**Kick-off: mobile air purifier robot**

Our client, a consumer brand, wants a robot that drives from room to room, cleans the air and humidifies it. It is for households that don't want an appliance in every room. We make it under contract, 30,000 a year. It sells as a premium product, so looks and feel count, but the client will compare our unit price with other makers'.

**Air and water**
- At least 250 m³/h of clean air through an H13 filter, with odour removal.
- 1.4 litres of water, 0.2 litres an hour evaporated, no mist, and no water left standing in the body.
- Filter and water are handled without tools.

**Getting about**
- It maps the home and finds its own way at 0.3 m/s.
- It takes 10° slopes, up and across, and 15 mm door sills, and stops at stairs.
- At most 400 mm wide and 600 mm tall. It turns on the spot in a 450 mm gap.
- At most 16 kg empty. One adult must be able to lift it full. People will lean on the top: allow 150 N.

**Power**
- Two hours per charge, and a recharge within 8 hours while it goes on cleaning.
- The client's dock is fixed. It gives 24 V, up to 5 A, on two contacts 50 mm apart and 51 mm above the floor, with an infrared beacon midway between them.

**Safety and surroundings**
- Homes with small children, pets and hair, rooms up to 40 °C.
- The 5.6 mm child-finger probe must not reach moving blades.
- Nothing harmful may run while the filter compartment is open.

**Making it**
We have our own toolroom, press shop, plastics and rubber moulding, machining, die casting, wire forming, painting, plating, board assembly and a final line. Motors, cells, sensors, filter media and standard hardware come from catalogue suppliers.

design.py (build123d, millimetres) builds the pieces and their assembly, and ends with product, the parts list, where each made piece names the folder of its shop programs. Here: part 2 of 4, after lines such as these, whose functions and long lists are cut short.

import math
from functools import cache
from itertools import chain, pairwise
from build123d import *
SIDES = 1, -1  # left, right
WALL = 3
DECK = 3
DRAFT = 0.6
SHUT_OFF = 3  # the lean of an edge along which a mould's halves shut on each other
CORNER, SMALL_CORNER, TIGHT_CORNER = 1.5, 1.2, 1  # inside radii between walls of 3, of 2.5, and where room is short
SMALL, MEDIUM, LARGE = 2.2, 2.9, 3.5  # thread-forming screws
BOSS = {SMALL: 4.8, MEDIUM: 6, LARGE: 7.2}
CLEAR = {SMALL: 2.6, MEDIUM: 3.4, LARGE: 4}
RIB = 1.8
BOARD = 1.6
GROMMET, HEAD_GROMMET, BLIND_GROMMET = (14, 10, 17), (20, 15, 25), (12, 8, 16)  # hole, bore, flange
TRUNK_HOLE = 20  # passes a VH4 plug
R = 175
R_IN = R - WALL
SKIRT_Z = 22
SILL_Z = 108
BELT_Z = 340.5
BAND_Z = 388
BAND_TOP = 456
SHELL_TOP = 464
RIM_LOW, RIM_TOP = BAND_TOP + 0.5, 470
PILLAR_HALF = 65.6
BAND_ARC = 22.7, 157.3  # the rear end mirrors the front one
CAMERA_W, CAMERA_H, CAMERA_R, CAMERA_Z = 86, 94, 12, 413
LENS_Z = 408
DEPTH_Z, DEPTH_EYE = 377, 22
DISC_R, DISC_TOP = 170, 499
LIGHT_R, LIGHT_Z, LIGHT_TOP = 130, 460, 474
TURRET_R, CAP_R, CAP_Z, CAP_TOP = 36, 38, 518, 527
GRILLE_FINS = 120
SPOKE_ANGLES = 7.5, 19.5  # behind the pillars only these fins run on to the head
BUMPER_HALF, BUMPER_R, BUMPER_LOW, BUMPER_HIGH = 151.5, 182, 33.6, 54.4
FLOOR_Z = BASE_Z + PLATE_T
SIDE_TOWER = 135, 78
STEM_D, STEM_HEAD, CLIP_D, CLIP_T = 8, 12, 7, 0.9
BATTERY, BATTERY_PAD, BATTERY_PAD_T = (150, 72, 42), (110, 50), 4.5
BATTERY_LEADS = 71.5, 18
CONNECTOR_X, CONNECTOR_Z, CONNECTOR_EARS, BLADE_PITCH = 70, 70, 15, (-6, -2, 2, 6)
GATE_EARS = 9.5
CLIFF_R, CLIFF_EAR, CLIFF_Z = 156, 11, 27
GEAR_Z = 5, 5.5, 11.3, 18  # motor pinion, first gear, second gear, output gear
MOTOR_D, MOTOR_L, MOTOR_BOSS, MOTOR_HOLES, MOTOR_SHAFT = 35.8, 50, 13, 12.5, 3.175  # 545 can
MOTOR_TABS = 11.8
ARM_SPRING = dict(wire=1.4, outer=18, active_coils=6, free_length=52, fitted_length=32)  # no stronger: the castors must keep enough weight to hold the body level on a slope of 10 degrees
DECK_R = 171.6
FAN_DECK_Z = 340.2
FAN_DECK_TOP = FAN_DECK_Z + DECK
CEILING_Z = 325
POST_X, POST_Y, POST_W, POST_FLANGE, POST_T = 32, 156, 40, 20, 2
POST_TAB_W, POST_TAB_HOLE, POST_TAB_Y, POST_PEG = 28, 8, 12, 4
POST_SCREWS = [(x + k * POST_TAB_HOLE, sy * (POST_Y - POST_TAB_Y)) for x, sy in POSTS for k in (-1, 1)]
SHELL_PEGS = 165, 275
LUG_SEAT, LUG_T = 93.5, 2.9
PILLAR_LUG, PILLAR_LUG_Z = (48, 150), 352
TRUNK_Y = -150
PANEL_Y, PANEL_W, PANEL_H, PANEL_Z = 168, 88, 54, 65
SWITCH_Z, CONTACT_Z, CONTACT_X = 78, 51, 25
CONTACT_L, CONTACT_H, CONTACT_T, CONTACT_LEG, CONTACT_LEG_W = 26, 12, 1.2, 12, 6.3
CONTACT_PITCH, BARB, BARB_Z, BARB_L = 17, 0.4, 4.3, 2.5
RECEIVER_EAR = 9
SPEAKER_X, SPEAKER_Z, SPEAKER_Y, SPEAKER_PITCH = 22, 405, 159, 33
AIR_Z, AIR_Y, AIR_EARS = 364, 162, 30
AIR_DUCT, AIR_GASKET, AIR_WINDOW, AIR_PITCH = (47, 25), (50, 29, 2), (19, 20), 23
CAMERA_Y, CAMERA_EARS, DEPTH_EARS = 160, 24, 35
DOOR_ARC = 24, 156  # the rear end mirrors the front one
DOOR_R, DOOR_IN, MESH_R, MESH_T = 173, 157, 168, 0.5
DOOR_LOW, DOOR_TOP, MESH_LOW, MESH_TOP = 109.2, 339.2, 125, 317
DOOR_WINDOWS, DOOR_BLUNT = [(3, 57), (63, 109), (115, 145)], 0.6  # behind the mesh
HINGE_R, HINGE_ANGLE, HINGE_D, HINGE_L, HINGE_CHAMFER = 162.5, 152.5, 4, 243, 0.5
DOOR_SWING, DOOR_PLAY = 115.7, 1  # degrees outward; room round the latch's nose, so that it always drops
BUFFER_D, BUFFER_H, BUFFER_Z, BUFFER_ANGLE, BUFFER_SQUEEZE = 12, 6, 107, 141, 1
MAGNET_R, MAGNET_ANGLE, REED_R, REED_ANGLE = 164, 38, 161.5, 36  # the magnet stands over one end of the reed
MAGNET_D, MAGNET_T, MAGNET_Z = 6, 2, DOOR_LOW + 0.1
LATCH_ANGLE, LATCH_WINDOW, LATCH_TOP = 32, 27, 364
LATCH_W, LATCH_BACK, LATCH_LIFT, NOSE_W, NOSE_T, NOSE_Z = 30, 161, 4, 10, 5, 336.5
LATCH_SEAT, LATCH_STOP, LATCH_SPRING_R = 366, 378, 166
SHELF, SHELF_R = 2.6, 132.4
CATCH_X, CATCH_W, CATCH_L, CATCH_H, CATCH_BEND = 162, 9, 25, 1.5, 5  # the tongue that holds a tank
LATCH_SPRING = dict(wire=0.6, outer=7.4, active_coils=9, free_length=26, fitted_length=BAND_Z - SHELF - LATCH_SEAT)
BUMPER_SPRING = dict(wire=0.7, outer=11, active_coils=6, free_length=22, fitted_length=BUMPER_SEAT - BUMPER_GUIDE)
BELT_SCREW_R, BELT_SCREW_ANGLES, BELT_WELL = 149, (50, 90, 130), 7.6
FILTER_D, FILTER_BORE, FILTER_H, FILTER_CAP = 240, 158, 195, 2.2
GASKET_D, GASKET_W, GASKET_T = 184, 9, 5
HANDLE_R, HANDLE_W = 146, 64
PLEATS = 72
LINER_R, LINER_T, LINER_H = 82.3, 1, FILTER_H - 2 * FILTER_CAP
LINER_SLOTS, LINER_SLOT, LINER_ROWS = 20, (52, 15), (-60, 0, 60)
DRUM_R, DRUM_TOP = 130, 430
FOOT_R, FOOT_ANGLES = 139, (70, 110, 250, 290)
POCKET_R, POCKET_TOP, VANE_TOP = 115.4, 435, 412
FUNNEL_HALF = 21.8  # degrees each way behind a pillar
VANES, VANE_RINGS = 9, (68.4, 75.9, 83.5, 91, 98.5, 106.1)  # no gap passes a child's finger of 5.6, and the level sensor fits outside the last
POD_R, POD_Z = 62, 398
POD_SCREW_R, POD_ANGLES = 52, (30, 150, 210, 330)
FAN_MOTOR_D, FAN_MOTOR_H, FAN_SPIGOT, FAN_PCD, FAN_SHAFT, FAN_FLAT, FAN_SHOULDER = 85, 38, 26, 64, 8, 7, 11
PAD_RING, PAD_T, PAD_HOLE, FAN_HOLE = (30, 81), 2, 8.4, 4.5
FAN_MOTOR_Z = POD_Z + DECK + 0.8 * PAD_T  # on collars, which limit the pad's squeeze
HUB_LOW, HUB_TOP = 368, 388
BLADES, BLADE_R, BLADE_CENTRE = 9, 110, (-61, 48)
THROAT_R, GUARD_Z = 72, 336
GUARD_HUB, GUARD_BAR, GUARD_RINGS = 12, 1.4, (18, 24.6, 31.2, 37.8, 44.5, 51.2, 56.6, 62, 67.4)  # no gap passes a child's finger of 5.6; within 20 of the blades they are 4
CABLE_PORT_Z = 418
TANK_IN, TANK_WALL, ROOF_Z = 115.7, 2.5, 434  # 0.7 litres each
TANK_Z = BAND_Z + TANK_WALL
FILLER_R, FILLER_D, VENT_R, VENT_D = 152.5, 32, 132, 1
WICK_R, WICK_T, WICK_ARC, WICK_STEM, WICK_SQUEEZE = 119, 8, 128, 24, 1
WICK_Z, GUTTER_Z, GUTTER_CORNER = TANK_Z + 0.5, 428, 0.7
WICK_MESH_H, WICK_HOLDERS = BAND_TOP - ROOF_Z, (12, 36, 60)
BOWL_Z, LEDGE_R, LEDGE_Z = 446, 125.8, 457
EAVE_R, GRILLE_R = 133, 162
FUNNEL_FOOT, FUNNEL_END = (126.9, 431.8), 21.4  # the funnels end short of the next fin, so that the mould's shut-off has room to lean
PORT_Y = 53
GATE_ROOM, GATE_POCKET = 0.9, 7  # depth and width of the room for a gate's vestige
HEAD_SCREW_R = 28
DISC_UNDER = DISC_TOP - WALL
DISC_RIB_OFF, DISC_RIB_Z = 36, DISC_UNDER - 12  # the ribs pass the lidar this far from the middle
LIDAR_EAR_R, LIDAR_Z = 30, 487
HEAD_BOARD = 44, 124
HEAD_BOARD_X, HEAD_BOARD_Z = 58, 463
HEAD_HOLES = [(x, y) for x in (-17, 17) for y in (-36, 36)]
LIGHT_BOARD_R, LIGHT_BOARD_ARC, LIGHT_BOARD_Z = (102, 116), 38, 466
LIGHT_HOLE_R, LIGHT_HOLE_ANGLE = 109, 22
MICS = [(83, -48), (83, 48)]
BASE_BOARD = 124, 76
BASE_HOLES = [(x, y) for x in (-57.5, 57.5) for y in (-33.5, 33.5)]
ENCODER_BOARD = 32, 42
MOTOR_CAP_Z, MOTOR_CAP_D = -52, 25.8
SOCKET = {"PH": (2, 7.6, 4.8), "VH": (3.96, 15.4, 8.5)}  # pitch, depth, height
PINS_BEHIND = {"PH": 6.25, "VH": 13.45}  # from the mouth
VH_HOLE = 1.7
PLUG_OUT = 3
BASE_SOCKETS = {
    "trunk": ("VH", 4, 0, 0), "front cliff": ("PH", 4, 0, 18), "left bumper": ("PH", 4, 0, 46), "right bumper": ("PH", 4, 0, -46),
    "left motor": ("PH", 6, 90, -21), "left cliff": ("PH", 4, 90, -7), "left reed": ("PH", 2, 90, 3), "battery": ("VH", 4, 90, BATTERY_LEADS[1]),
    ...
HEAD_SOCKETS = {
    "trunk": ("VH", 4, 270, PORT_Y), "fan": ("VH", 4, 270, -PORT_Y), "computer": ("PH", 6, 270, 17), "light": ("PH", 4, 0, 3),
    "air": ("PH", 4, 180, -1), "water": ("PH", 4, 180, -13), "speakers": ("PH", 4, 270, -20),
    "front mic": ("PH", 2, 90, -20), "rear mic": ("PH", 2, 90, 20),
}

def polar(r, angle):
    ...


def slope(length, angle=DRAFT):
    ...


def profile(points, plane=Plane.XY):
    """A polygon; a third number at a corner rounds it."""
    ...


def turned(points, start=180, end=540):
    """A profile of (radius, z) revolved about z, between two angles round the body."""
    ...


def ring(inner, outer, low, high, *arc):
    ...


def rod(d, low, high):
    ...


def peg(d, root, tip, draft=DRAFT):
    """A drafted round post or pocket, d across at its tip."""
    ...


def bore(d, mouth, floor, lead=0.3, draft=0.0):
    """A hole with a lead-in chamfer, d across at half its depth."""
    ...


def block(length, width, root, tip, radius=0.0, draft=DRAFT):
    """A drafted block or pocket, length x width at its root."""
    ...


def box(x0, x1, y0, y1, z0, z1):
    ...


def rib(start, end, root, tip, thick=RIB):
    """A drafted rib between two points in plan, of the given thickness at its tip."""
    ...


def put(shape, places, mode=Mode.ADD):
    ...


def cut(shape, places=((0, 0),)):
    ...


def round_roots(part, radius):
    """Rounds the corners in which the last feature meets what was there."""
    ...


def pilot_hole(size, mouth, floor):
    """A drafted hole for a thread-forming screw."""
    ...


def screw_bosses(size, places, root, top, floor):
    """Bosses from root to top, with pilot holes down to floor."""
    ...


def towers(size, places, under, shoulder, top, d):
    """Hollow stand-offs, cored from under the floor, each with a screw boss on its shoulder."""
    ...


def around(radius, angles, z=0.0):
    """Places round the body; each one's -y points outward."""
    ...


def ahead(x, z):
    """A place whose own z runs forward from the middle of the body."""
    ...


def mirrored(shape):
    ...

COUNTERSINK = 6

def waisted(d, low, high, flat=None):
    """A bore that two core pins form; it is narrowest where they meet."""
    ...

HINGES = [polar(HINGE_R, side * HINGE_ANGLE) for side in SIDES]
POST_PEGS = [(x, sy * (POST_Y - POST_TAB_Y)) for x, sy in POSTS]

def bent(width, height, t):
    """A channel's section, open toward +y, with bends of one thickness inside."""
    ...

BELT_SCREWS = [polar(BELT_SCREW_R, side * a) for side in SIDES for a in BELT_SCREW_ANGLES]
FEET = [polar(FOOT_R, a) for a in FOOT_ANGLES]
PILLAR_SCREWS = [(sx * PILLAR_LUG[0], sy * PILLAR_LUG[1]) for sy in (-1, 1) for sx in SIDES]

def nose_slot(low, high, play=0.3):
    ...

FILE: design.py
def make_fan_deck():
    """Ceiling of the filter bay, with the fan's bell mouth and finger guard."""
    lip = GUARD_Z + 3
    with BuildPart() as deck:
        add(turned([(DECK_R, FAN_DECK_Z), (127, FAN_DECK_Z, CORNER), (123.5, CEILING_Z, 5), (THROAT_R + 0.3, CEILING_Z, 10), (THROAT_R, lip), (THROAT_R + 2.3, lip), (THROAT_R + 3, CEILING_Z + DECK, 7),
                    (120.9, CEILING_Z + DECK, 2), (124.8, FAN_DECK_TOP + 2), (126.6, FAN_DECK_TOP + 2), (126.9, FAN_DECK_TOP), (DECK_R, FAN_DECK_TOP)]))
        add([rib(polar(125, side * a), polar(154, side * a), FAN_DECK_Z + 1, 332) for side in SIDES for a in (40, 60, 80, 100, 120, 140)])
        put(peg(BOSS[MEDIUM], FAN_DECK_Z + 1, 333), BELT_SCREWS + FEET)
        cut(pilot_hole(MEDIUM, FAN_DECK_TOP, 335), BELT_SCREWS + FEET)
        cut(rod(CLEAR[LARGE], FAN_DECK_Z, FAN_DECK_TOP), POST_SCREWS)
        put(peg(POST_PEG - 0.4, FAN_DECK_Z + 1, FAN_DECK_Z - 2.5, 3), POST_PEGS)
        cut(bore(HINGE_D + 0.2, FAN_DECK_TOP, FAN_DECK_Z), HINGES)
        cut(nose_slot(FAN_DECK_Z, FAN_DECK_TOP), around(0, (LATCH_ANGLE, -LATCH_ANGLE)))
        screw_bosses(LARGE, PILLAR_SCREWS, FAN_DECK_TOP - 1, PILLAR_LUG_Z, FAN_DECK_Z + 1)
        put(peg(TRUNK_HOLE + 4, FAN_DECK_TOP - 1, FAN_DECK_TOP + 6), [(0, TRUNK_Y)])  # drips run off the deck's edge, and not down the trunk
        cut(peg(TRUNK_HOLE, FAN_DECK_Z, FAN_DECK_TOP + 6), [(0, TRUNK_Y)])
        add([rod(2 * GUARD_HUB, GUARD_Z, lip)] + [ring(r - GUARD_BAR / 2, r + GUARD_BAR / 2, GUARD_Z, lip) for r in GUARD_RINGS])
        put(box(-1.3, 1.3, -THROAT_R - 1, -8.5, GUARD_Z, lip), around(0, range(0, 360, 45)))
    return deck.part


# Shells: skirt and pillar in one piece, screwed from below at the skirt and from above at the pillar. Both are built facing -y.

def lug_hole(side):
    return Pos(side * SIDE_TOWER[0], -SIDE_TOWER[1]) * rod(CLEAR[LARGE], -30, LUG_SEAT + 5)


def pillar_hole(side):
    return Pos(side * PILLAR_LUG[0], -PILLAR_LUG[1]) * rod(CLEAR[LARGE], PILLAR_LUG_Z - 2, SHELL_TOP + 50)


def inner_bosses(size, places, top, root=173):
    """Bosses that point inward from the shell's wall; their pilots end at the wall."""
    for across in sorted({abs(x) for x, _ in places}):
        wall = math.sqrt(root**2 - across**2)
        screw_bosses(size, [ahead(x, z) for x, z in places if abs(x) == across], wall, top, wall - 1.3)


@cache
def plain_shell():
    with BuildPart() as fittings:
        for side in SIDES:
            put(block(16, LUG_T + 2 * slope(40), SIDE_TOWER[1] + 40, SIDE_TOWER[1] - 8), [ahead(side * SIDE_TOWER[0], LUG_SEAT + LUG_T / 2)])
            put(block(15, LUG_T + 2 * slope(20), PILLAR_LUG[1] + 20, PILLAR_LUG[1] - 6), [ahead(side * (PILLAR_LUG[0] + 1), PILLAR_LUG_Z + LUG_T / 2)])
            for wide, tip in ((9, POST_Y), (CLEAR[LARGE] - 0.5, POST_Y - POST_T - 1)):  # pegs that find the posts
                put(block(RIB, wide, R_IN, tip), [ahead(side * POST_X, z) for z in SHELL_PEGS])
            for low, high in ((112, 334), (350, 444)):
                put(block(RIB, high - low, 168, 155, 0.5, 1), [ahead(side * 56, (low + high) / 2)])
        add(rod(2 * R - 3, 0, SHELL_TOP), mode=Mode.INTERSECT)
    with BuildPart() as shell:
        add(turned([(R_IN, SKIRT_Z), (R, SKIRT_Z, 1.5), (R, SHELL_TOP), (R_IN, SHELL_TOP)], -90, 90))
        add([box(x, x + 120, -R, 1, SILL_Z, RIM_TOP) for x in (PILLAR_HALF, -PILLAR_HALF - 120)], mode=Mode.SUBTRACT)
        add(fittings.part)
        add([hole(side) for hole in (lug_hole, pillar_hole) for side in SIDES], mode=Mode.SUBTRACT)
    return shell.part


def camera_patch(grow, inner, outer):
    """The camera block's outline, grown, between two radii of the body."""
    with BuildPart() as patch:
        put(block(CAMERA_W + 2 * grow, CAMERA_H + 2 * grow, 150, 180, CAMERA_R + grow, 0), [ahead(0, CAMERA_Z)])
        add(ring(inner, outer, 300, 500), mode=Mode.INTERSECT)
    return patch.part


BEZEL_PEG_X, BEZEL_PEG_Z, BEZEL_PEG_TIP = 30, 442, 166.4
BEZEL_PEGS = [ahead(side * BEZEL_PEG_X, BEZEL_PEG_Z) for side in SIDES]


def make_front_shell():
    with BuildPart() as shell:
        add(plain_shell())
        add(camera_patch(2.5, R_IN - 2.5, R_IN + 0.5))
        cut(camera_patch(0.2, R_IN, R + 1))
        cut(box(-BUMPER_HALF - 0.4, BUMPER_HALF + 0.4, -R - 1, -60, BUMPER_LOW - 0.3, BUMPER_HIGH + 0.3))
        inner_bosses(SMALL, [(k * x, z) for k in (1, -1) for x, z in ((CAMERA_EARS, LENS_Z), (DEPTH_EARS, DEPTH_Z))], CAMERA_Y, R_IN - 1.4)
        cut(rod(18, 165, 180), [ahead(0, LENS_Z)])
        cut(rod(9, 165, 180), [ahead(side * DEPTH_EYE, DEPTH_Z) for side in SIDES])
        cut(rod(3.2, 160, 180), BEZEL_PEGS)
    return shell.part


def make_camera_bezel():
    with BuildPart() as groove:
        put(ring(23, 24.5, 165, 180), [ahead(0, LENS_Z)])
        add(ring(R - 0.5, R + 1, 300, 500), mode=Mode.INTERSECT)
    with BuildPart() as bezel:
        add(camera_patch(0, R_IN + 0.05, R))
        cut(groove.part)
        cut(turned([(0, 170), (7.5, 170), (7.5, R_IN + 1.3), (17, R + 0.1), (0, R + 0.1)]), [ahead(0, LENS_Z)])
        cut(rod(7, 165, 180), [ahead(side * DEPTH_EYE, DEPTH_Z) for side in SIDES])
        put(peg(2.8, 171, BEZEL_PEG_TIP), BEZEL_PEGS)
    return bezel.part


SPEAKER_SCREWS = [(side * SPEAKER_X + a * SPEAKER_PITCH / 2, SPEAKER_Z + b * SPEAKER_PITCH / 2) for side in SIDES for a in (1, -1) for b in (1, -1)]
RECEIVER_Y = PANEL_Y - WALL - 5


def make_rear_shell():
    panel, inside = [ahead(0, PANEL_Z)], PANEL_Y - WALL
    legs = [ahead(side * CONTACT_X, CONTACT_Z + k * (CONTACT_PITCH - CONTACT_T) / 2) for side in SIDES for k in SIDES]
    with BuildPart() as backing:
        put(block(PANEL_W + 5, PANEL_H + 5, R + 1, inside, 8.5, 2), panel)
        add(rod(2 * R - 2, 0, SILL_Z), mode=Mode.INTERSECT)
    with BuildPart() as duct:  # leads room air to the sensor's inlet, and its outlet back
        put(block(*AIR_DUCT, R, AIR_Y + 0.7 * AIR_GASKET[2], 3), [ahead(0, AIR_Z)])
        cut(block(AIR_WINDOW[0] + 1, AIR_WINDOW[1] + 1, AIR_Y, R, 1.5), [ahead(side * AIR_PITCH / 2, AIR_Z) for side in SIDES])
        add(rod(2 * R - 2, 0, SHELL_TOP), mode=Mode.INTERSECT)
    with BuildPart() as shell:
        add(plain_shell())
        add([backing.part, duct.part])
        cut(block(PANEL_W, PANEL_H, R + 1, PANEL_Y, 6, 2), panel)
        cut(box(-9.6, 9.6, -6.5, 6.5, 160, 170), [ahead(0, SWITCH_Z)])  # cut-out of a 21 x 15 rocker switch
        cut(block(CONTACT_LEG_W - 0.06, CONTACT_T - 0.06, 160, 170, draft=0), legs)
        cut(block(CONTACT_LEG_W + 1.9, CONTACT_T + 1.9, PANEL_Y, PANEL_Y - 1, draft=44), legs)
        cut(rod(6.2, 160, 170), [ahead(0, CONTACT_Z)])
        screw_bosses(SMALL, [ahead(0, CONTACT_Z + RECEIVER_EAR)], inside + 1, RECEIVER_Y, inside + 0.6)
        inner_bosses(MEDIUM, SPEAKER_SCREWS, SPEAKER_Y)
        inner_bosses(SMALL, [(k * AIR_EARS, AIR_Z) for k in (1, -1)], AIR_Y)
        slots = [(side * SPEAKER_X + k * 4.5, SPEAKER_Z, 30 - 4 * abs(k) ** 1.5) for side in SIDES for k in range(-2, 3)] + [(k * 4.5, AIR_Z, 16) for k in range(-4, 5) if k]
        add([ahead(x, z) * block(2.2, round(high), R + 0.5, 169, 0.9, 1) for x, z, high in slots], mode=Mode.SUBTRACT)  # sound and sample air
        cut(rod(24, 150, 180), [ahead(side * (PILLAR_HALF + 6), 422) for side in SIDES])  # finger notches for the tanks
    return shell.part


def make_sensor_gasket():
    with BuildPart() as gasket:
        with BuildSketch():
            RectangleRounded(*AIR_GASKET[:2], 2)
            with Locations(*pair(AIR_PITCH / 2)):
                RectangleRounded(*AIR_WINDOW, 1.5, mode=Mode.SUBTRACT)
        extrude(amount=AIR_GASKET[2])
    return gasket.part


def make_charging_contact():
    tag = CONTACT_LEG_W / 2
    barbs = extrude(profile([(-tag - BARB, BARB_Z), (tag + BARB, BARB_Z), (tag, BARB_Z + BARB_L), (-tag, BARB_Z + BARB_L)], Plane.XZ), CONTACT_T / 2, both=True)
    with BuildPart() as contact:
        with BuildSketch():
            RectangleRounded(CONTACT_L, CONTACT_H, 1.5)
        extrude(amount=CONTACT_T)
        extrude(profile(bent(CONTACT_PITCH, CONTACT_LEG, CONTACT_T), Plane((0, 0, 0), x_dir=(0, 1, 0), z_dir=(1, 0, 0))), CONTACT_LEG_W / 2, both=True)  # solder tags
        put(barbs, [(0, k * (CONTACT_PITCH - CONTACT_T) / 2) for k in SIDES])
    return contact.part


# Doors, belts and latches, built for the left side

def door_pins(way):
    """Holes in the upper or lower flange; both ends have them, so that one door serves both sides."""
    low, high = (DOOR_TOP - 4, DOOR_TOP + 60) if way > 0 else (DOOR_LOW - 60, DOOR_LOW + 4)
    holes = [Pos(polar(HINGE_R, a)) * rod(HINGE_D + 0.2, low, high) for a in (HINGE_ANGLE, 180 - HINGE_ANGLE)]
    if way > 0:
        return holes + [Rot(0, 0, a) * nose_slot(low, high, DOOR_PLAY) for a in (LATCH_ANGLE, 180 - LATCH_ANGLE)]
    return holes + [Pos(polar(MAGNET_R, a)) * rod(MAGNET_D + 0.2, low, MAGNET_Z + MAGNET_T) for a in (MAGNET_ANGLE, 180 - MAGNET_ANGLE)]


def make_door():
    fall, t = 0.6, WALL
    outside = [(DOOR_IN, DOOR_LOW), (DOOR_R, DOOR_LOW + fall, 1), (DOOR_R, MESH_LOW - 4, 1), (MESH_R, MESH_LOW), (MESH_R, MESH_TOP), (DOOR_R, MESH_TOP + 0.4, 1), (DOOR_R, DOOR_TOP - fall, 1), (DOOR_IN, DOOR_TOP)]
    inside = [(DOOR_IN, DOOR_TOP - t), (DOOR_R - t, DOOR_TOP - t - 0.5, CORNER), (DOOR_R - t, MESH_TOP + t + 0.3, CORNER), (MESH_R - t, MESH_TOP + t), (MESH_R - t, MESH_LOW - 1.5),
              (DOOR_R - t, MESH_LOW - 5.5, CORNER), (DOOR_R - t, DOOR_LOW + t + 0.5, CORNER), (DOOR_IN, DOOR_LOW + t)]
    high = (MESH_TOP - MESH_LOW) / 2 - 9
    windows = lambda y: [Plane.YZ.location * Pos(k * y, (MESH_LOW + MESH_TOP) / 2 + j * (high / 2 + 3)) for k in (1, -1) for j in (1, -1)]
    with BuildPart() as door:
        add(turned(outside + inside, *DOOR_ARC))
        for a, b in DOOR_WINDOWS:
            out = math.sqrt(MESH_R**2 - a**2) + 1
            cut(block(b - a, high, out, math.sqrt((MESH_R - t) ** 2 - b**2) - 1, 4), windows((a + b) / 2))
            if (a, b) == DOOR_WINDOWS[-1]:  # its far side meets the wall at a graze, and is blunted
                cut(block(b - a, high, out, math.sqrt(MESH_R**2 - (b + DOOR_BLUNT) ** 2), 4), windows((a + b) / 2 + 2 * DOOR_BLUNT))
        add(door_pins(1) + door_pins(-1), mode=Mode.SUBTRACT)
    return door.part


MESH_ARC = DOOR_ARC[0] + 0.2, DOOR_ARC[1] - 0.2
MESH_H = MESH_TOP - MESH_LOW - 0.4


def make_door_mesh():
    """Woven polyester hair screen."""
    with BuildPart() as mesh:
        add(ring(MESH_R, MESH_R + MESH_T, 0, MESH_H, *MESH_ARC))
    return mesh.part


def make_door_buffer():
    """Squeezed beside the hinge, it pushes the unlatched door 9 ajar."""
    with BuildPart() as buffer:
        add(turned([(1.9, 0), (BUFFER_D / 2, 0), (BUFFER_D / 2 - 0.1, BUFFER_H, 0.8), (1.8, BUFFER_H)]))
    return buffer.part


def make_hinge_rod():
    with BuildPart() as pin:
        add(rod(HINGE_D, 0, HINGE_L))
        chamfer(pin.edges().filter_by(GeomType.CIRCLE), HINGE_CHAMFER)
    return pin.part


def latch_window():
    low = BELT_Z - 1
    return around(R - 2, [LATCH_ANGLE])[0] * block(LATCH_WINDOW + slope(LATCH_TOP - low, SHUT_OFF), 9, low, LATCH_TOP, draft=SHUT_OFF)  # its sides lean


def catch_ridge(grow, length):
    """The ridge on a belt's tongue, or the groove for it under a tank."""
    half, top = 0.6 + grow, BAND_Z + CATCH_H + grow
    with BuildPart() as ridge:
        extrude(profile([(CATCH_X - half, top), (CATCH_X - half - CATCH_H - 1, top - CATCH_H - 1), (CATCH_X + half + CATCH_H + 1, top - CATCH_H - 1), (CATCH_X + half, top)], Plane.XZ), length / 2, both=True)
    return ridge.part


@cache
def make_left_belt():
    under, screws = BAND_Z - SHELF, BELT_SCREWS[:3]
    with BuildPart() as guide:
        put(block(LATCH_W + 5, 16, under + 1, FAN_DECK_TOP + 3), [(0, -LATCH_BACK - 5)])
        cut(block(LATCH_W + 1, 24, FAN_DECK_TOP + 3, under + 1), [(0, -LATCH_BACK - 11.5)])
        add(rod(2 * R - 3.6, 0, BAND_Z), mode=Mode.INTERSECT)
    with BuildPart() as belt:
        add(turned([(R, BELT_Z), (R - 0.5, BAND_Z, 0.8), (SHELF_R, BAND_Z), (SHELF_R, under), (R - 0.5 - SHELF, under, SMALL_CORNER), (R - SHELF, BELT_Z)], *BAND_ARC))
        put(guide.part, [Rot(0, 0, LATCH_ANGLE)])
        roots = belt.edges(Select.NEW).filter_by_position(Axis.Z, FAN_DECK_TOP + 4, BAND_Z)
        fillet(roots.filter_by(lambda edge: abs(edge.center().dot(Vector(polar(1, LATCH_ANGLE + 90)))) > LATCH_W / 2 + 1), TIGHT_CORNER)  # outside the guide, clear of the latch
        put(peg(4.4, under + 1, LATCH_STOP, 3), [polar(LATCH_SPRING_R, LATCH_ANGLE)])
        add(rib(polar(HINGE_R - 2.5, HINGE_ANGLE), polar(R - 1.8, HINGE_ANGLE), under + 1, FAN_DECK_TOP + 0.1, 1.2))  # keeps the hinge rod down
        cut(latch_window())
        put(peg(12, under + 1, FAN_DECK_TOP), screws)
        round_roots(belt, SMALL_CORNER)
        cut(peg(BELT_WELL, BAND_Z, FAN_DECK_TOP + 2.5), screws)
        cut(rod(CLEAR[MEDIUM], FAN_DECK_TOP, FAN_DECK_TOP + 3), screws)
        cut(box(CATCH_X - CATCH_W / 2 - 1.5, CATCH_X + CATCH_W / 2 + 1.5, -CATCH_L, 5.5, under, BAND_Z))  # a tongue, which lets the tank go at a pull of 18 N
        add([box(CATCH_X - CATCH_W / 2, CATCH_X + CATCH_W / 2, -CATCH_L - 2, 4, under - 0.5, BAND_Z - 0.5), catch_ridge(0, 6)])
    return belt.part


def make_right_belt():
    return mirrored(make_left_belt())


def make_belt_plug():
    """Keeps drips out of the well of a belt's screw."""
    r = BELT_WELL / 2 + slope(BAND_Z - FAN_DECK_TOP - 2.5) + 0.1
    with BuildPart() as stopper:
        add(turned([(0, 0), (r, 0), (r - 0.05, -5), (r - 0.6, -6), (r - 1.8, -6), (r - 2, -2), (0, -2)]))
    return stopper.part


def make_latch():
    """A finger pocket that is lifted to draw its nose out of the door."""
    high, mid = LATCH_SEAT - FAN_DECK_TOP, (LATCH_SEAT + FAN_DECK_TOP) / 2
    back, front = -LATCH_BACK, -LATCH_BACK - NOSE_T
    with BuildPart() as latch:
        put(block(LATCH_W, high, LATCH_BACK, R), [ahead(0, mid)])
        add(rod(2 * R - 6.6, 300, 400), mode=Mode.INTERSECT)
        extrude(profile([(-R, 345), (back - 2.2, 353, SMALL_CORNER), (back - 2.2, 362.8, SMALL_CORNER), (-R, 363.3)], Plane.YZ), LATCH_WINDOW / 2 - 0.8, both=True, mode=Mode.SUBTRACT)
        extrude(profile([(back, 345.4), (back - 6, 345.6, SMALL_CORNER), (back - 6, 347.8, SMALL_CORNER), (back, 351.6)], Plane.YZ), LATCH_WINDOW / 2 - 0.8, both=True, mode=Mode.SUBTRACT)
        extrude(profile([(back, NOSE_Z), (back - 0.7, NOSE_Z), (front, NOSE_Z + NOSE_T - 0.7), (front, FAN_DECK_TOP + 1), (back, FAN_DECK_TOP + 1)], Plane.YZ), NOSE_W / 2, both=True)
        put(box(-2, 2, -1.4, 1.4, LATCH_SEAT - 1, LATCH_STOP - LATCH_LIFT), [(0, -LATCH_SPRING_R)])  # spring guide and upper stop
    return latch.part


# Filter cartridge

def handle_loop(inset, low, high):
    with BuildPart() as loop:
        with BuildSketch(Plane.XY.offset(low)):
            with Locations((HANDLE_R - HANDLE_W / 2, 0)):
                RectangleRounded(HANDLE_W - 2 * inset, HANDLE_W - 2 * inset, 14 - inset)
        extrude(amount=high - low, taper=DRAFT if inset else -DRAFT)
        cut(rod(FILTER_D - 2, low, high))
    return loop.part


def make_filter_cap():
    """Its loop is the cartridge's handle."""
    a, b = FILTER_BORE / 2, FILTER_D / 2
    with BuildPart() as cap:
        add(handle_loop(0, 0, 10))
        cut(handle_loop(2.4, 0, 10))
        add(turned([(a, 0, 0.8), (b - 0.15, 0), (b, 10), (b - 1.8, 10), (b - 2.2, FILTER_CAP, FILTER_CAP / 2), (a + 2.1, FILTER_CAP, FILTER_CAP / 2), (a + 1.7, 10), (a - 0.15, 10)]))
    return cap.part


def make_filter_gasket():
    with BuildPart() as gasket:
        add(ring(GASKET_D / 2 - GASKET_W, GASKET_D / 2, 0, GASKET_T))
    return gasket.part


def make_pleat_pack():
    star = lambda a, b: [polar((a, b)[k % 2], k * 180 / PLEATS) for k in range(2 * PLEATS)]
    with BuildPart() as pack:
        with BuildSketch():
            Polygon(*star(99, FILTER_D / 2 - 3.5), align=None)
            Polygon(*star(92, FILTER_D / 2 - 10.5), align=None, mode=Mode.SUBTRACT)
        extrude(amount=LINER_H, dir=(0, 0, 1))
    return pack.part


def make_carbon_sleeve():
    with BuildPart() as sleeve:
        add(ring(LINER_R + LINER_T + 0.1, 91.7, 0, LINER_H))
    return sleeve.part


LINER_GAP = 0.2  # degrees left open at the seam


def make_filter_liner():
    """A slotted steel core that bears the suction and the gaskets' load."""
    with BuildPart() as slot:
        with BuildSketch(Plane.XZ.offset(LINER_R - 2)):
            SlotOverall(*LINER_SLOT, rotation=90)
        extrude(amount=4)
    with BuildPart() as liner:
        add(ring(LINER_R, LINER_R + LINER_T, 0, LINER_H, LINER_GAP / 2, 360 - LINER_GAP / 2))
        cut(slot.part, [place for z in LINER_ROWS for place in around(0, [(k + 0.5) * 360 / LINER_SLOTS for k in range(LINER_SLOTS)], LINER_H / 2 + z)])
    return liner.part


# Fan and humidifier

def drum_port(angle):
    return Rot(0, 0, angle) * ahead(0, CABLE_PORT_Z) * rod(GROMMET[0], 124, 200)


POD_SCREWS = [polar(POD_SCREW_R, a) for a in POD_ANGLES]
FAN_SCREWS = [polar(FAN_PCD / 2, a) for a in range(45, 360, 90)]
PILLAR_ANGLES = 0, 180


def make_fan_housing():
    """The dark drum. It steps in for the tanks, so that no water stands inside it."""
    pilot, pillars, pitch = FAN_SPIGOT / 2 + 0.15, around(0, PILLAR_ANGLES), 360 // VANES
    pod = [(POD_R - 2.3, POD_Z), (POD_R, POD_Z), (POD_R - 0.2, VANE_TOP), (POD_R - 2.3, VANE_TOP)]
    rings = [[(r - 1.1, POD_Z), (r + 1.1, POD_Z), (r + 0.95, VANE_TOP), (r - 0.95, VANE_TOP)] for r in VANE_RINGS]
    wall = [(112.5, POD_Z), (115, POD_Z), (115, VANE_TOP), (112.7, VANE_TOP)]
    with BuildPart() as vane:  # with its share of the walls that it joins
        add([turned(section, -10, pitch - 10) for section in (pod, *rings, wall)])
        add(rib(polar(POD_R - 1.4, 0), polar(113.8, 18), POD_Z, VANE_TOP, 2.4))
        fillet(vane.edges(Select.NEW).filter_by_position(Axis.Z, POD_Z + 1, VANE_TOP - 1), TIGHT_CORNER)
    with BuildPart() as housing:
        add(turned([(DRUM_R, FAN_DECK_TOP), (DRUM_R - 0.45, BAND_Z), (POCKET_R, BAND_Z, CORNER), (POCKET_R - 0.25, VANE_TOP), (112.7, VANE_TOP), (112.5, POD_Z),
                    (112.7, BAND_Z - DECK, 2), (126.6, BAND_Z - DECK, 2), (127.1, FAN_DECK_TOP)]))
        put(turned([(126.55, BAND_Z, CORNER), (124, BAND_Z), (124, BAND_Z - 1), (DRUM_R - 1, BAND_Z - 1), (DRUM_R - 0.45, BAND_Z), (DRUM_R - 0.9, DRUM_TOP), (126.95, DRUM_TOP)], -FUNNEL_HALF, FUNNEL_HALF), pillars)
        put(turned([(112.7, VANE_TOP), (POCKET_R - 0.25, VANE_TOP), (POCKET_R - 0.5, POCKET_TOP), (112.95, POCKET_TOP)], FUNNEL_HALF, 180 - FUNNEL_HALF), pillars)
        add([rib(polar(112.8, a + k * FUNNEL_HALF), polar(DRUM_R - 0.6, a + k * FUNNEL_HALF), BAND_Z - 1, DRUM_TOP) for a in PILLAR_ANGLES for k in SIDES])
        roots = housing.edges(Select.NEW).filter_by_position(Axis.Z, BAND_Z - 0.1, VANE_TOP - 1)
        fillet(roots.filter_by(lambda edge: abs(edge.center().X) < slope(edge.center().Y, FUNNEL_HALF - 0.2)), SMALL_CORNER)  # on their other side the tanks lie against these walls
        add(turned([(pilot, POD_Z), (POD_R, POD_Z), (POD_R - 0.2, VANE_TOP), (POD_R - 2.4, VANE_TOP), (POD_R - 2.6, POD_Z + DECK, SMALL_CORNER), (pilot + 0.5, POD_Z + DECK), (pilot, POD_Z + DECK - 0.5)]))
        put(vane.part, around(0, range(0, 360, pitch)))
        towers(LARGE, POD_SCREWS, POD_Z, BOWL_Z - 11, BOWL_Z, 15)
        put(peg(PAD_HOLE - 0.4, POD_Z + 1, FAN_MOTOR_Z), FAN_SCREWS)
        cut(rod(FAN_HOLE, POD_Z, FAN_MOTOR_Z), FAN_SCREWS)
        put(box(-7, 7, -7, FOOT_R - DRUM_R + 1.5, FAN_DECK_TOP, FAN_DECK_TOP + DECK), around(FOOT_R, FOOT_ANGLES))
        cut(rod(CLEAR[MEDIUM], FAN_DECK_TOP, FAN_DECK_TOP + DECK), FEET)
        add([drum_port(a) for a in PILLAR_ANGLES], mode=Mode.SUBTRACT)
        cut(block(11, 8, DRUM_TOP + 1, CABLE_PORT_Z, draft=2), around(DRUM_R - 2, PILLAR_ANGLES))  # the leads are laid in from above, with their plugs on
    return housing.part


def make_motor_pad():
    with BuildPart() as pad:
        add(ring(PAD_RING[0] / 2, PAD_RING[1] / 2, 0, PAD_T))
        cut(rod(PAD_HOLE, 0, PAD_T), FAN_SCREWS)
    return pad.part


BACK_PLATE = (14, 380), (84, 392)
SHROUD = (81, 346), (107, 361)


def make_impeller():
    """Back plate with a balancing ring, and backward-curved blades; it turns anticlockwise seen from above."""
    (a, low), (b, high) = BACK_PLATE
    blade = turned([(BLADE_R - 0.9, 344), (BLADE_R + 0.9, 344), (BLADE_R + 1.45, 395), (BLADE_R - 1.45, 395)], -20, 34)
    with BuildPart() as impeller:
        put(blade, [place * Pos(BLADE_CENTRE) for place in around(0, range(0, 360, 360 // BLADES))])
        add(turned([(47, 386.6), (b - 1, high + 1), (b + 2, high + 1), *SHROUD[::-1], (72, 348), (50, 372)]), mode=Mode.INTERSECT)
        add(turned([(0, HUB_LOW), (7.4, HUB_LOW), (7.6, low, SMALL_CORNER), (a, low), (b, high), (b - 0.1, high + 3), (b - 4, high + 3), (b - 4.2, high + 1.8, SMALL_CORNER),
                    (a, low + 2.5), (7.5, low + 2.5, SMALL_CORNER), (7.4, HUB_TOP), (0, HUB_TOP)]))
        fillet(impeller.edges(Select.NEW).filter_by(lambda edge: edge.length > 30), SMALL_CORNER)  # along the blades' roots
        cut(waisted(FAN_SHAFT + 0.02, HUB_LOW, HUB_TOP, FAN_FLAT + 0.02))
    return impeller.part


def make_impeller_shroud():
    (a, low), (b, high) = SHROUD
    eye = THROAT_R + 4.5
    with BuildPart() as shroud:
        add(turned([(eye, GUARD_Z - 1), (eye + 0.3, low - 2.4, 4), (a, low), (b, high), (b + 2, high + 1.15), (b + 2, high - 1.4), (eye + 2.5, low - 3.7, 2), (eye + 2.2, GUARD_Z - 1)]))
    return shroud.part


# Each tank is a whole humidifier, which comes out by hand with its wick to be filled and washed.
# The wick's stem fills the tank's neck. Wet, it passes no air, and the vent beside it holds 29 of water, so a tilted tank doesn't run.

def make_wick():
    """Its stem stands in the water, and its bar wets the foot of the mesh."""
    with BuildPart() as wick:
        add(ring(WICK_R, WICK_R + WICK_T, GUTTER_Z, ROOF_Z, -WICK_ARC / 2, WICK_ARC / 2))
        add(ring(WICK_R, WICK_R + WICK_T, WICK_Z, GUTTER_Z, -WICK_STEM / 2, WICK_STEM / 2))
    return wick.part


def make_wick_mesh():
    """Open spacer fabric of polyester and viscose. Two thirds of the fan's air pass through the two of them, and take up 0.2 litres an hour."""
    with BuildPart() as mesh:
        add(ring(WICK_R, WICK_R + WICK_T, 0, WICK_MESH_H, -WICK_ARC / 2, WICK_ARC / 2))
    return mesh.part

def tank_sector(section, inset, level=TANK_Z, lean=DRAFT):
    """A section turned between the tank's ends, which are set in by so much at that level and lean in above it."""
    with BuildPart() as body:
        add(turned(section, *BAND_ARC))
        for angle, way in zip(BAND_ARC, (1, -1)):
            cut(box(-20, 0, -200, -100, -20, 80) if way > 0 else box(0, 20, -200, -100, -20, 80), [Rot(0, 0, angle) * Pos(way * (inset + 0.2), 0, level) * Rot(0, way * lean, 0)])
    return body.part


def tank_slab(inset, low, high):
    a, b = TANK_IN + inset, R - inset
    return tank_sector([(a, low), (b, low), (b, high), (a, high)], inset)


def tank_room(wall):
    a, b, step_r = TANK_IN + wall, R - wall, WICK_R + WICK_T + 0.4 + wall
    return tank_sector([(a, TANK_Z), (b, TANK_Z), (b - 0.45, ROOF_Z - wall, SMALL_CORNER), (step_r + 0.1, ROOF_Z - wall, SMALL_CORNER), (step_r, GUTTER_Z - wall, wall), (a + 0.4, GUTTER_Z - wall, SMALL_CORNER)], wall)


def make_tank():
    """Its outer wall and ends rise past the roof to the rim, and turn the air up through the grille."""
    a, b, lip = WICK_R - 0.3, WICK_R + WICK_T + 0.4, R - TANK_WALL - 0.45
    holders = [90 + side * angle for side in SIDES for angle in WICK_HOLDERS]
    roof = tank_sector([(TANK_IN, ROOF_Z), (a - 0.1, ROOF_Z), (a, GUTTER_Z, GUTTER_CORNER), (b, GUTTER_Z, GUTTER_CORNER), (b + 0.1, ROOF_Z), (lip, ROOF_Z, SMALL_CORNER), (lip + 0.25, BAND_TOP), (TANK_IN, BAND_TOP)],
                       TANK_WALL + 0.45, ROOF_Z, -DRAFT)
    room = tank_room(TANK_WALL)
    ends = lambda hollow: hollow.faces().filter_by(GeomType.PLANE).filter_by(Axis.Z, reverse=True).edges()
    with BuildPart() as tank:
        add(tank_sector([(TANK_IN, TANK_Z), (R, TANK_Z), (R - 0.7, BAND_TOP, 1), (TANK_IN + 0.7, BAND_TOP)], 0))
        cut(room.fillet(TIGHT_CORNER, ends(room).filter_by_position(Axis.Z, TANK_Z + 1, ROOF_Z)))
        cut(roof.fillet(TIGHT_CORNER, ends(roof).filter_by_position(Axis.Z, ROOF_Z - 1, BAND_TOP - 1).filter_by(lambda edge: abs(edge.center().Y) > b)))
        for r in (WICK_R + WICK_SQUEEZE - 1.5, WICK_R + WICK_T - WICK_SQUEEZE + 1.5):  # ribs that pinch wick and mesh
            put(block(RIB, 3, GUTTER_Z - 1, ROOF_Z + 14), around(r, holders))
        cut(ring(WICK_R + WICK_SQUEEZE / 2, WICK_R + WICK_T - WICK_SQUEEZE / 2, GUTTER_Z - TANK_WALL, GUTTER_Z, 90.3 - WICK_STEM / 2, 89.7 + WICK_STEM / 2))
        cut(bore(FILLER_D, ROOF_Z, ROOF_Z - TANK_WALL, 0.5), [(FILLER_R, 0)])
        cut(rod(VENT_D, ROOF_Z - TANK_WALL, ROOF_Z), [(VENT_R, 0)])
    return tank.part


def make_tank_base():
    with BuildPart() as base:
        add(tank_sector([(TANK_IN, BAND_Z, CORNER), (R, BAND_Z), (R, TANK_Z), (TANK_IN, TANK_Z)], 0))  # rounded to clear the corner of the fan housing
        add(tank_slab(TANK_WALL + 0.2, TANK_Z, TANK_Z + 2))  # tongue for the ultrasonic weld
        fillet(base.edges().filter_by_position(Axis.Z, TANK_Z + 0.5, TANK_Z + 1.5), TIGHT_CORNER)
        cut(tank_slab(TANK_WALL + 1.6, TANK_Z, TANK_Z + 2))
        put(block(8, 16, TANK_Z, TANK_Z + CATCH_H, draft=45), [(CATCH_X, 0)])
        cut(catch_ridge(0.1, 12))
    return base.part


def make_tank_bung():
    """It stands on the open roof, and is pulled by its fin."""
    r = FILLER_D / 2
    with BuildPart() as bung:
        add(turned([(0, 2.2), (r + 2, 2.2, 0.6), (r + 2, 0), (r + 0.4, 0), (r + 0.4, -4.5), (r - 0.8, -6), (r - 2.4, -6), (r - 2.6, -0.4), (0, -0.4)]))
        add(block(26, 3.2, 1, 17, 1))
    return bung.part


# Head

HEAD_SCREWS = [polar(HEAD_SCREW_R, a) for a in range(0, 360, 90)]
DISC_GATE, TURRET_GATE = polar(HEAD_SCREW_R, 45), polar(HEAD_SCREW_R, 225)
LIDAR_SCREWS = [polar(LIDAR_EAR_R, a) for a in range(45, 360, 90)]
LIGHT_SCREWS = [polar(LIGHT_HOLE_R, a + k * LIGHT_HOLE_ANGLE) for a in range(0, 360, 90) for k in (-1, 1)]
HEAD_BOSSES = [(side * (HEAD_BOARD_X + x), y) for side in SIDES for x, y in HEAD_HOLES]


def grille_fin(section):
    with BuildPart() as fin:
        add(rib((0, -120), (0, -170), 428, RIM_TOP, 1.2))
        add(turned(section, -2, 2), mode=Mode.INTERSECT)
    return fin.part


def pillar_notches():
    """The gaps in the rim's skirt that the pillars fill."""
    half, top = PILLAR_HALF + 0.2, SHELL_TOP + 0.2
    foot = half + slope(20, SHUT_OFF)
    with BuildPart() as notches:
        extrude(profile([(-foot, top - 20), (foot, top - 20), (half, top), (-half, top)], Plane.XZ), 2 * R, both=True)
        put(ring(R_IN - 1, R - 0.8, top - 1, SHELL_TOP + GATE_ROOM, -2.5, 2.5), around(0, PILLAR_ANGLES))  # over the shells' gates
        cut(rod(2 * R_IN - 0.2, 0, RIM_TOP))
    return notches.part


def behind_pillars(section):
    """A section turned across the back of each pillar."""
    return [place * turned(section, -FUNNEL_END, FUNNEL_END) for place in around(0, PILLAR_ANGLES)]


def make_outlet_rim():
    """White rim with the radial grille. The floor of the head, which the fins carry."""
    floor, ledge = BOWL_Z + DECK, LEDGE_Z + DECK
    crest = [(GRILLE_R + 1, LEDGE_Z + 0.3), (168.2, 467.7), (150, 466)]
    heel = [(LIGHT_R + 0.6, ledge + 2), (LIGHT_R + 0.5, ledge - 0.3), (124.8, ledge - 0.3), (124.8, LEDGE_Z + 0.5), (LEDGE_R, LEDGE_Z)]
    angles = [(k + 0.5) * 360 / GRILLE_FINS for k in range(GRILLE_FINS)]
    off_pillar = {a: min(a % 180, -a % 180) for a in angles}
    with BuildPart() as rim:
        add(turned([(GRILLE_R, LEDGE_Z), (GRILLE_R + 2.8, LEDGE_Z), (170, RIM_TOP - 2.8), (R_IN, RIM_TOP - 2.8), (R_IN + 0.15, RIM_LOW), (R, RIM_LOW), (R - 0.15, RIM_TOP, 3.5), (168.7, RIM_TOP, 3)]))
        cut(pillar_notches())
        add(behind_pillars([(127, DRUM_TOP), (129.4, DRUM_TOP), (129.6, DRUM_TOP - 2.5), (131.6, DRUM_TOP - 2.5), (131.8, 432), (GRILLE_R + 2.2, LEDGE_Z - 1.7), (GRILLE_R + 2.8, LEDGE_Z), (GRILLE_R, LEDGE_Z), FUNNEL_FOOT]))
        put(turned([(170.1, 461), (171.6, 461), (171.7, SHELL_TOP + 0.2), (172.5, SHELL_TOP + 0.2), (172.5, RIM_TOP - 2), (169.9, RIM_TOP - 2)], -2, 2), around(0, (18.5, -18.5, 161.5, -161.5)))  # back the pillars
        add(turned([(0, BOWL_Z), (66, BOWL_Z, 20), (100, LEDGE_Z, 10), (LEDGE_R, LEDGE_Z), (LEDGE_R - 0.1, ledge), (119.7, ledge), (119.6, ledge + 2), (118, ledge + 2), (117.9, ledge), (99.5, ledge, 10), (65.5, floor, 20), (0, floor)]))
        put(turned([(LEDGE_R - 2, LEDGE_Z), (EAVE_R, LEDGE_Z), (EAVE_R - 0.1, ledge), (LEDGE_R - 2, ledge)], FUNNEL_HALF + 2.2, 177.8 - FUNNEL_HALF), around(0, PILLAR_ANGLES))  # over the wicks
        towers(MEDIUM, HEAD_SCREWS, BOWL_Z, DISC_UNDER - 12, DISC_UNDER, 12.5)
        for inner, root in ((True, floor - 1), (False, BOWL_Z + 7)):
            screw_bosses(MEDIUM, [(x, y) for x, y in HEAD_BOSSES if (abs(x) < HEAD_BOARD_X) == inner], root, HEAD_BOARD_Z, HEAD_BOARD_Z - 8.6)
        screw_bosses(SMALL, LIGHT_SCREWS, ledge - 1, LIGHT_BOARD_Z, ledge)
        cut(rod(CLEAR[LARGE], BOWL_Z, floor), POD_SCREWS)
        cut(rod(HEAD_GROMMET[0], BOWL_Z - 1, floor + 1), [(0, -PORT_Y), (0, PORT_Y)])  # passes a VH4 plug
        cut(box(-1.5, 1.5, -8, 8, BOWL_Z, floor), [(side * x, 0) for side in SIDES for x in (42, 48, 54, 60)])  # cooling air for the boards
        put(grille_fin([*crest, *heel, FUNNEL_FOOT, (128.5, 431.5)]), around(0, [a for a in angles if off_pillar[a] in SPOKE_ANGLES]))
        put(grille_fin([*crest, (140, 462.7), (139.5, 439.5)]), around(0, [a for a in angles if off_pillar[a] < FUNNEL_HALF and off_pillar[a] not in SPOKE_ANGLES]))
        put(grille_fin([*crest, *heel, (GRILLE_R + 1, LEDGE_Z)]), around(0, [a for a in angles if off_pillar[a] > FUNNEL_HALF]))
    return rim.part


def make_light_ring():
    with BuildPart() as light:
        add(turned([(121, LIGHT_Z), (LIGHT_R - 0.3, LIGHT_Z, 0.8), (LIGHT_R, LIGHT_TOP), (127.2, LIGHT_TOP), (127.1, LIGHT_TOP + 2.5), (126, LIGHT_TOP + 2.5), (125.8, LIGHT_Z + 2.6, 1), (121, LIGHT_Z + 2.6)]))
    return light.part


def make_top_disc():
    """Its ribs run through from skirt to skirt, so that it bears the robot when that is lifted by the overhang."""
    reach = math.sqrt((LIGHT_R - 1) ** 2 - DISC_RIB_OFF**2)
    with BuildPart() as disc:
        add(turned([(22, DISC_TOP), (DISC_R - 0.1, DISC_TOP, 2.5), (DISC_R, DISC_TOP - 4.5), (DISC_R - 2.2, DISC_TOP - 4.5), (DISC_R - 2.4, DISC_UNDER, SMALL_CORNER),
                    (LIGHT_R + 0.1, DISC_UNDER, SMALL_CORNER), (LIGHT_R - 0.2, LIGHT_TOP), (128, LIGHT_TOP), (127.7, DISC_UNDER, SMALL_CORNER), (22, DISC_UNDER)]))
        put(rib((-reach, 0), (reach, 0), DISC_UNDER + 1, DISC_RIB_Z, 1.4), around(DISC_RIB_OFF, [22.5 + a for a in range(0, 360, 45)]))
        screw_bosses(SMALL, LIDAR_SCREWS, DISC_UNDER + 1, LIDAR_Z, DISC_UNDER - 1)
        cut(rod(CLEAR[MEDIUM], DISC_UNDER, DISC_TOP), HEAD_SCREWS)
        cut(peg(GATE_POCKET, DISC_TOP, DISC_TOP - GATE_ROOM, 15), [TURRET_GATE])  # under the turret window's gate
        put(peg(9, DISC_UNDER + 1, DISC_UNDER - 2.7), MICS)
        cut(bore(6.2, DISC_UNDER - 2.7, DISC_UNDER), MICS)
        cut(rod(1.2, DISC_UNDER, DISC_TOP), MICS)  # sound ports
        cut(box(-1.5, 1.5, -2, 2, 470, LIGHT_TOP + 12), around(LIGHT_R - 1, range(168, 193, 4)))  # cooling air leaves at the rear
    return disc.part


def make_turret_window():
    """Black polycarbonate that passes infrared."""
    top = CAP_Z + 4.5
    with BuildPart() as window:
        add(turned([(22, DISC_TOP), (TURRET_R - 0.3, DISC_TOP), (TURRET_R, CAP_Z + 2.6), (TURRET_R + 0.5, CAP_Z + 2.6), (TURRET_R + 0.5, CAP_Z + 3), (TURRET_R - 0.3, top), (TURRET_R - 1.9, top), (TURRET_R - 2.3, DISC_TOP + 2.2, SMALL_CORNER), (22, DISC_TOP + 2.2)]))
        cut(peg(GATE_POCKET, DISC_TOP, DISC_TOP + GATE_ROOM, 15), [DISC_GATE])  # over the disc's gate
        cut(rod(CLEAR[MEDIUM], DISC_TOP, DISC_TOP + 3), HEAD_SCREWS)
    return window.part


def make_turret_cap():
    under = CAP_TOP - 2.2
    with BuildPart() as cap:
        add(turned([(0, CAP_TOP), (23, CAP_TOP), (23.3, CAP_TOP - 0.4), (24.2, CAP_TOP - 0.4), (24.5, CAP_TOP), (CAP_R - 0.2, CAP_TOP, 2.5), (CAP_R, CAP_Z), (TURRET_R + 0.6, CAP_Z), (TURRET_R + 0.05, CAP_Z + 1.6),
                    (TURRET_R + 0.05, CAP_Z + 2.55), (TURRET_R + 0.6, CAP_Z + 2.55), (TURRET_R + 0.55, CAP_Z + 4.5), (TURRET_R - 1.5, CAP_Z + 4.5), (TURRET_R - 1.6, under, SMALL_CORNER), (0, under)]))
    return cap.part


# Bare boards

def bare_board(size, holes, d=3.2):
    with BuildPart() as board:
        with BuildSketch():
            RectangleRounded(*size, 2)
            with Locations(*holes):
                Circle(d / 2, mode=Mode.SUBTRACT)
        extrude(amount=BOARD)
    return board.part


def socket_places(sockets, size):
    """Where each socket's mouth lies on its board."""
    return {name: Rot(0, 0, edge) * Pos(along, -size[edge % 180 == 0] / 2, BOARD) for name, (_, _, edge, along) in sockets.items()}


def socket_pins(kind, poles, place):
    return [place * Pos(SOCKET[kind][0] * (k - (poles - 1) / 2), PINS_BEHIND[kind]) for k in range(poles)]


def power_board(size, holes, sockets):
    with BuildPart() as board:
        add(bare_board(size, holes))
        for name, place in socket_places(sockets, size).items():
            if sockets[name][0] == "VH":
                cut(rod(VH_HOLE, -BOARD, 0), socket_pins(*sockets[name][:2], place))
    return board.part


def make_base_board():
    return power_board(BASE_BOARD, BASE_HOLES, BASE_SOCKETS)


def make_head_board():
    return power_board(HEAD_BOARD, HEAD_HOLES, HEAD_SOCKETS)


ENCODER_BORE, ENCODER_TAB_HOLE = 8.4, 2.2


def make_encoder_board():
    with BuildPart() as board:
        add(bare_board(ENCODER_BOARD, [(0, 0)], ENCODER_BORE))
        cut(rod(ENCODER_TAB_HOLE, 0, BOARD), [(k * MOTOR_TABS, 0) for k in (1, -1)])
    return board.part


LIGHT_HOLES = [polar(LIGHT_HOLE_R, k * LIGHT_HOLE_ANGLE) for k in (-1, 1)]


def make_light_board():
    with BuildPart() as board:
        add(ring(*LIGHT_BOARD_R, 0, BOARD, -LIGHT_BOARD_ARC, LIGHT_BOARD_ARC))
        cut(rod(2.4, 0, BOARD), LIGHT_HOLES)
    return board.part


ENCODER_SOCKET = Rot(0, 0, 180) * Pos(0, -ENCODER_BOARD[1] / 2, BOARD)
LIGHT_SOCKETS = [Rot(0, 0, k * LIGHT_BOARD_ARC) * Pos(0, -LIGHT_HOLE_R, BOARD) * Rot(0, 0, k * 90) for k in (-1, 1)]  # in, out


# Standard parts

def make_screw(d, length, head, high, point):
    """A pan head with a cross recess; the shank points to -z."""
    with BuildPart() as screw:
        add(turned([(0, -length), (d / 2 - point[0], -length), (d / 2, point[1] - length), (d / 2, 0), (head / 2, 0), (head / 2, high / 2), (head / 3, high), (0, high)]))
        cut(box(-head / 4, head / 4, -d / 9, d / 9, high / 2, high), around(0, (0, 90)))
    return screw.part


@cache
def make_tapping_screw(d, length):
    return make_screw(d, length, *{SMALL: (4.2, 1.8), MEDIUM: (5.5, 2.4), LARGE: (6.6, 2.9)}[d], (0.4 * d, 0.8 * d))


def make_countersunk_screw(d, length):  # ISO 7050; the origin is on top of the head
    head = COUNTERSINK - 0.4
    with BuildPart() as screw:
        add(turned([(0, -length), (0.1 * d, -length), (d / 2, 0.8 * d - length), (d / 2, (d - head) / 2 - 0.2), (head / 2, -0.2), (head / 2, 0), (0, 0)]))
        cut(box(-head / 4, head / 4, -d / 9, d / 9, -1.2, 0), around(0, (0, 90)))
    return screw.part


def make_machine_screw(d, length):  # ISO 7045
    return make_screw(d, length, *{3: (5.6, 2.4), 4: (8, 3.1)}[d], (0.12 * d, 0.12 * d))


def make_ring(inside, outside, high):
    """A washer, a bearing's ring or a spring's envelope."""
    with BuildPart() as plain:
        add(ring(inside / 2, outside / 2, 0, high))
    return plain.part


def make_spring(spring):
    return make_ring(spring["outer"] - 2 * spring["wire"], spring["outer"], spring["fitted_length"])


def make_arm_spring():
    return make_spring(ARM_SPRING)


def make_latch_spring():
    return make_spring(LATCH_SPRING)


def make_bumper_spring():
    return make_spring(BUMPER_SPRING)


def make_pin(d, length, edge):
    with BuildPart() as pin:
        add(rod(d, 0, length))
        chamfer(pin.edges().filter_by(GeomType.CIRCLE), edge)
    return pin.part


def make_lock_nut():  # ISO 7040 M8
    with BuildPart() as nut:
        with BuildSketch():
            RegularPolygon(6.5, 6, major_radius=False)
        extrude(amount=6.8)
        add(turned([(0, 6.8), (6.1, 6.8), (6.1, 9.2, 1), (0, 9.2)]))
        cut(rod(8, 0, 9.2))
    return nut.part


def make_clip():  # DIN 6799, size 7
    with BuildPart() as clip:
        add(ring(CLIP_D / 2, 7, 0, CLIP_T))
        cut(box(-2.9, 2.9, 0, 8, 0, 1))
    return clip.part


def make_lock_washer():  # DIN 127 B, M4, pressed flat
    with BuildPart() as washer:
        add(ring(2.3, 3.8, 0, 0.9, 3, 357))
    return washer.part


def make_grommet(hole, inside, flange, pierced=None):
    """A blind one has a skin, which is pierced to grip its lead."""
    a, b, c = inside / 2, hole / 2, flange / 2
    with BuildPart() as grommet:
        add(turned([(a, 2), (c, 2, 0.8), (c, 0), (b, 0), (b, -DECK), (c, -DECK), (c, -DECK - 2, 0.8), (a, -DECK - 2)]))
        if pierced:
            add(ring(pierced / 2, a, 1, 2))
    return grommet.part


@cache
def make_socket(kind, poles, plugged=True):
    """A JST side-entry header with its keyed plug; the mouth is at the origin and faces -y."""
    pitch, deep, high = SOCKET[kind]
    half = pitch * (poles - 1) / 2 + 1.95
    with BuildPart() as socket:
        add(box(-half, half, 0, deep, 0, high))
        if plugged:
            add([box(0.5 - half, half - 0.5, -PLUG_OUT, 0, 0.5, high - 0.9), box(-0.8, 0.8, -PLUG_OUT, 0, high - 0.9, high)])
        else:
            cut(box(0.5 - half, half - 0.5, 0, deep - 2, 0.5, high - 0.5))
    return socket.part



def make_wheel_motor():
    with BuildPart() as motor:
        add(turned([(0, 4.5), (MOTOR_BOSS / 2, 4.5), (MOTOR_BOSS / 2, 0), (MOTOR_D / 2, 0, 1), (MOTOR_D / 2, -MOTOR_L), (MOTOR_CAP_D / 2, -MOTOR_L), (MOTOR_CAP_D / 2, MOTOR_CAP_Z), (4, MOTOR_CAP_Z), (4, MOTOR_CAP_Z - 3), (0, MOTOR_CAP_Z - 3)]))
        put(box(-0.25, 0.25, -1, 1, MOTOR_CAP_Z - 4, MOTOR_CAP_Z), [(k * MOTOR_TABS, 0) for k in SIDES])
        cut(rod(MOTOR_SHAFT + 0.05, -60, 5))
        cut(rod(3, -5, 0), [(k * MOTOR_HOLES, 0) for k in SIDES])
    return motor.part


def make_wheel_motor_shaft():
    with BuildPart() as shaft:
        add(rod(MOTOR_SHAFT, MOTOR_CAP_Z - 8, 13))
        cut(box(2.7 - MOTOR_SHAFT / 2, 3, -3, 3, GEAR_Z[0], 13))
    return shaft.part


FAN_LEAD = 3.6, 416  # x and z where the lead leaves the motor
FAN_SHAFT_END = HUB_LOW - 14


def make_fan_motor():
    r = FAN_MOTOR_D / 2
    with BuildPart() as motor:
        add(turned([(0, -3), (FAN_SPIGOT / 2, -3), (FAN_SPIGOT / 2, 0), (r, 0, 2), (r, FAN_MOTOR_H - 4, 5), (15, FAN_MOTOR_H - 4), (14, FAN_MOTOR_H), (0, FAN_MOTOR_H)]))
        cut(rod(FAN_SHAFT + 0.05, -3, FAN_MOTOR_H - 3))
        cut(rod(4, 0, 7), FAN_SCREWS)
    return motor.part


def make_fan_shaft():
    with BuildPart() as shaft:
        add(rod(FAN_SHAFT, FAN_SHAFT_END, FAN_MOTOR_Z + FAN_MOTOR_H - 3.1))
        add(rod(FAN_SHOULDER, HUB_TOP, FAN_MOTOR_Z - 3.5))
        cut(box(FAN_FLAT - FAN_SHAFT / 2, 6, -6, 6, FAN_SHAFT_END, HUB_TOP))
    return shaft.part


LIDAR_LOW, LIDAR_TOP, LIDAR_EAR_T = 482, 498, 2.5


def make_lidar_base():
    with BuildPart() as base:
        add(rod(40, LIDAR_LOW, LIDAR_TOP))
        put(box(-3, 3, -LIDAR_EAR_R - 3, 0, LIDAR_Z - LIDAR_EAR_T, LIDAR_Z), around(0, range(45, 360, 90)))
        cut(rod(CLEAR[SMALL], LIDAR_LOW, LIDAR_Z), LIDAR_SCREWS)
        cut(rod(12.05, LIDAR_TOP - 10, LIDAR_TOP))
    return base.part


def make_lidar_rotor():
    with BuildPart() as rotor:
        add(turned([(0, LIDAR_TOP - 10), (6, LIDAR_TOP - 10), (6, LIDAR_TOP + 0.5), (19, LIDAR_TOP + 0.5), (19, 520, 2), (0, 520)]))
        cut(rod(9, 15, 20), [ahead(side * 6, 510) for side in SIDES])
    return rotor.part


def make_battery():
    with BuildPart() as battery:
        add(block(*BATTERY[:2], 0, BATTERY[2], 4, 0))
        cut(box(-3.2, 3.2, -0.4, 0.4, BATTERY[2] - 7, BATTERY[2]), [(CONNECTOR_X, BATTERY_LEADS[1] + y) for y in BLADE_PITCH])
    return battery.part


def eared(body, ears, thick, width=6):
    """A sensor's body on a strip with screw holes."""
    xs = [x for x, _ in ears] + [0]
    with BuildPart() as sensor:
        add(body)
        add(box(min(xs) - 3, max(xs) + 3, -width / 2, width / 2, 0, thick))
        cut(rod(CLEAR[SMALL], 0, thick), ears)
    return sensor.part


def pair(x):
    return [(x, 0), (-x, 0)]


GATE_T, EAR_T = 2.5, 2


def make_slotted_switch():
    return eared([box(-6.5, 6.5, -3, 3, 0, 6), box(2.5, 6.5, -10, -3, 0, 6), box(-6.5, -2.5, -10, -3, 0, 6)], pair(GATE_EARS), GATE_T)


def make_cliff_sensor():
    return eared([box(-5, 5, -3, 3, FLOOR_Z + 0.2 - CLIFF_Z, 3)], [(CLIFF_EAR, 0)], EAR_T)
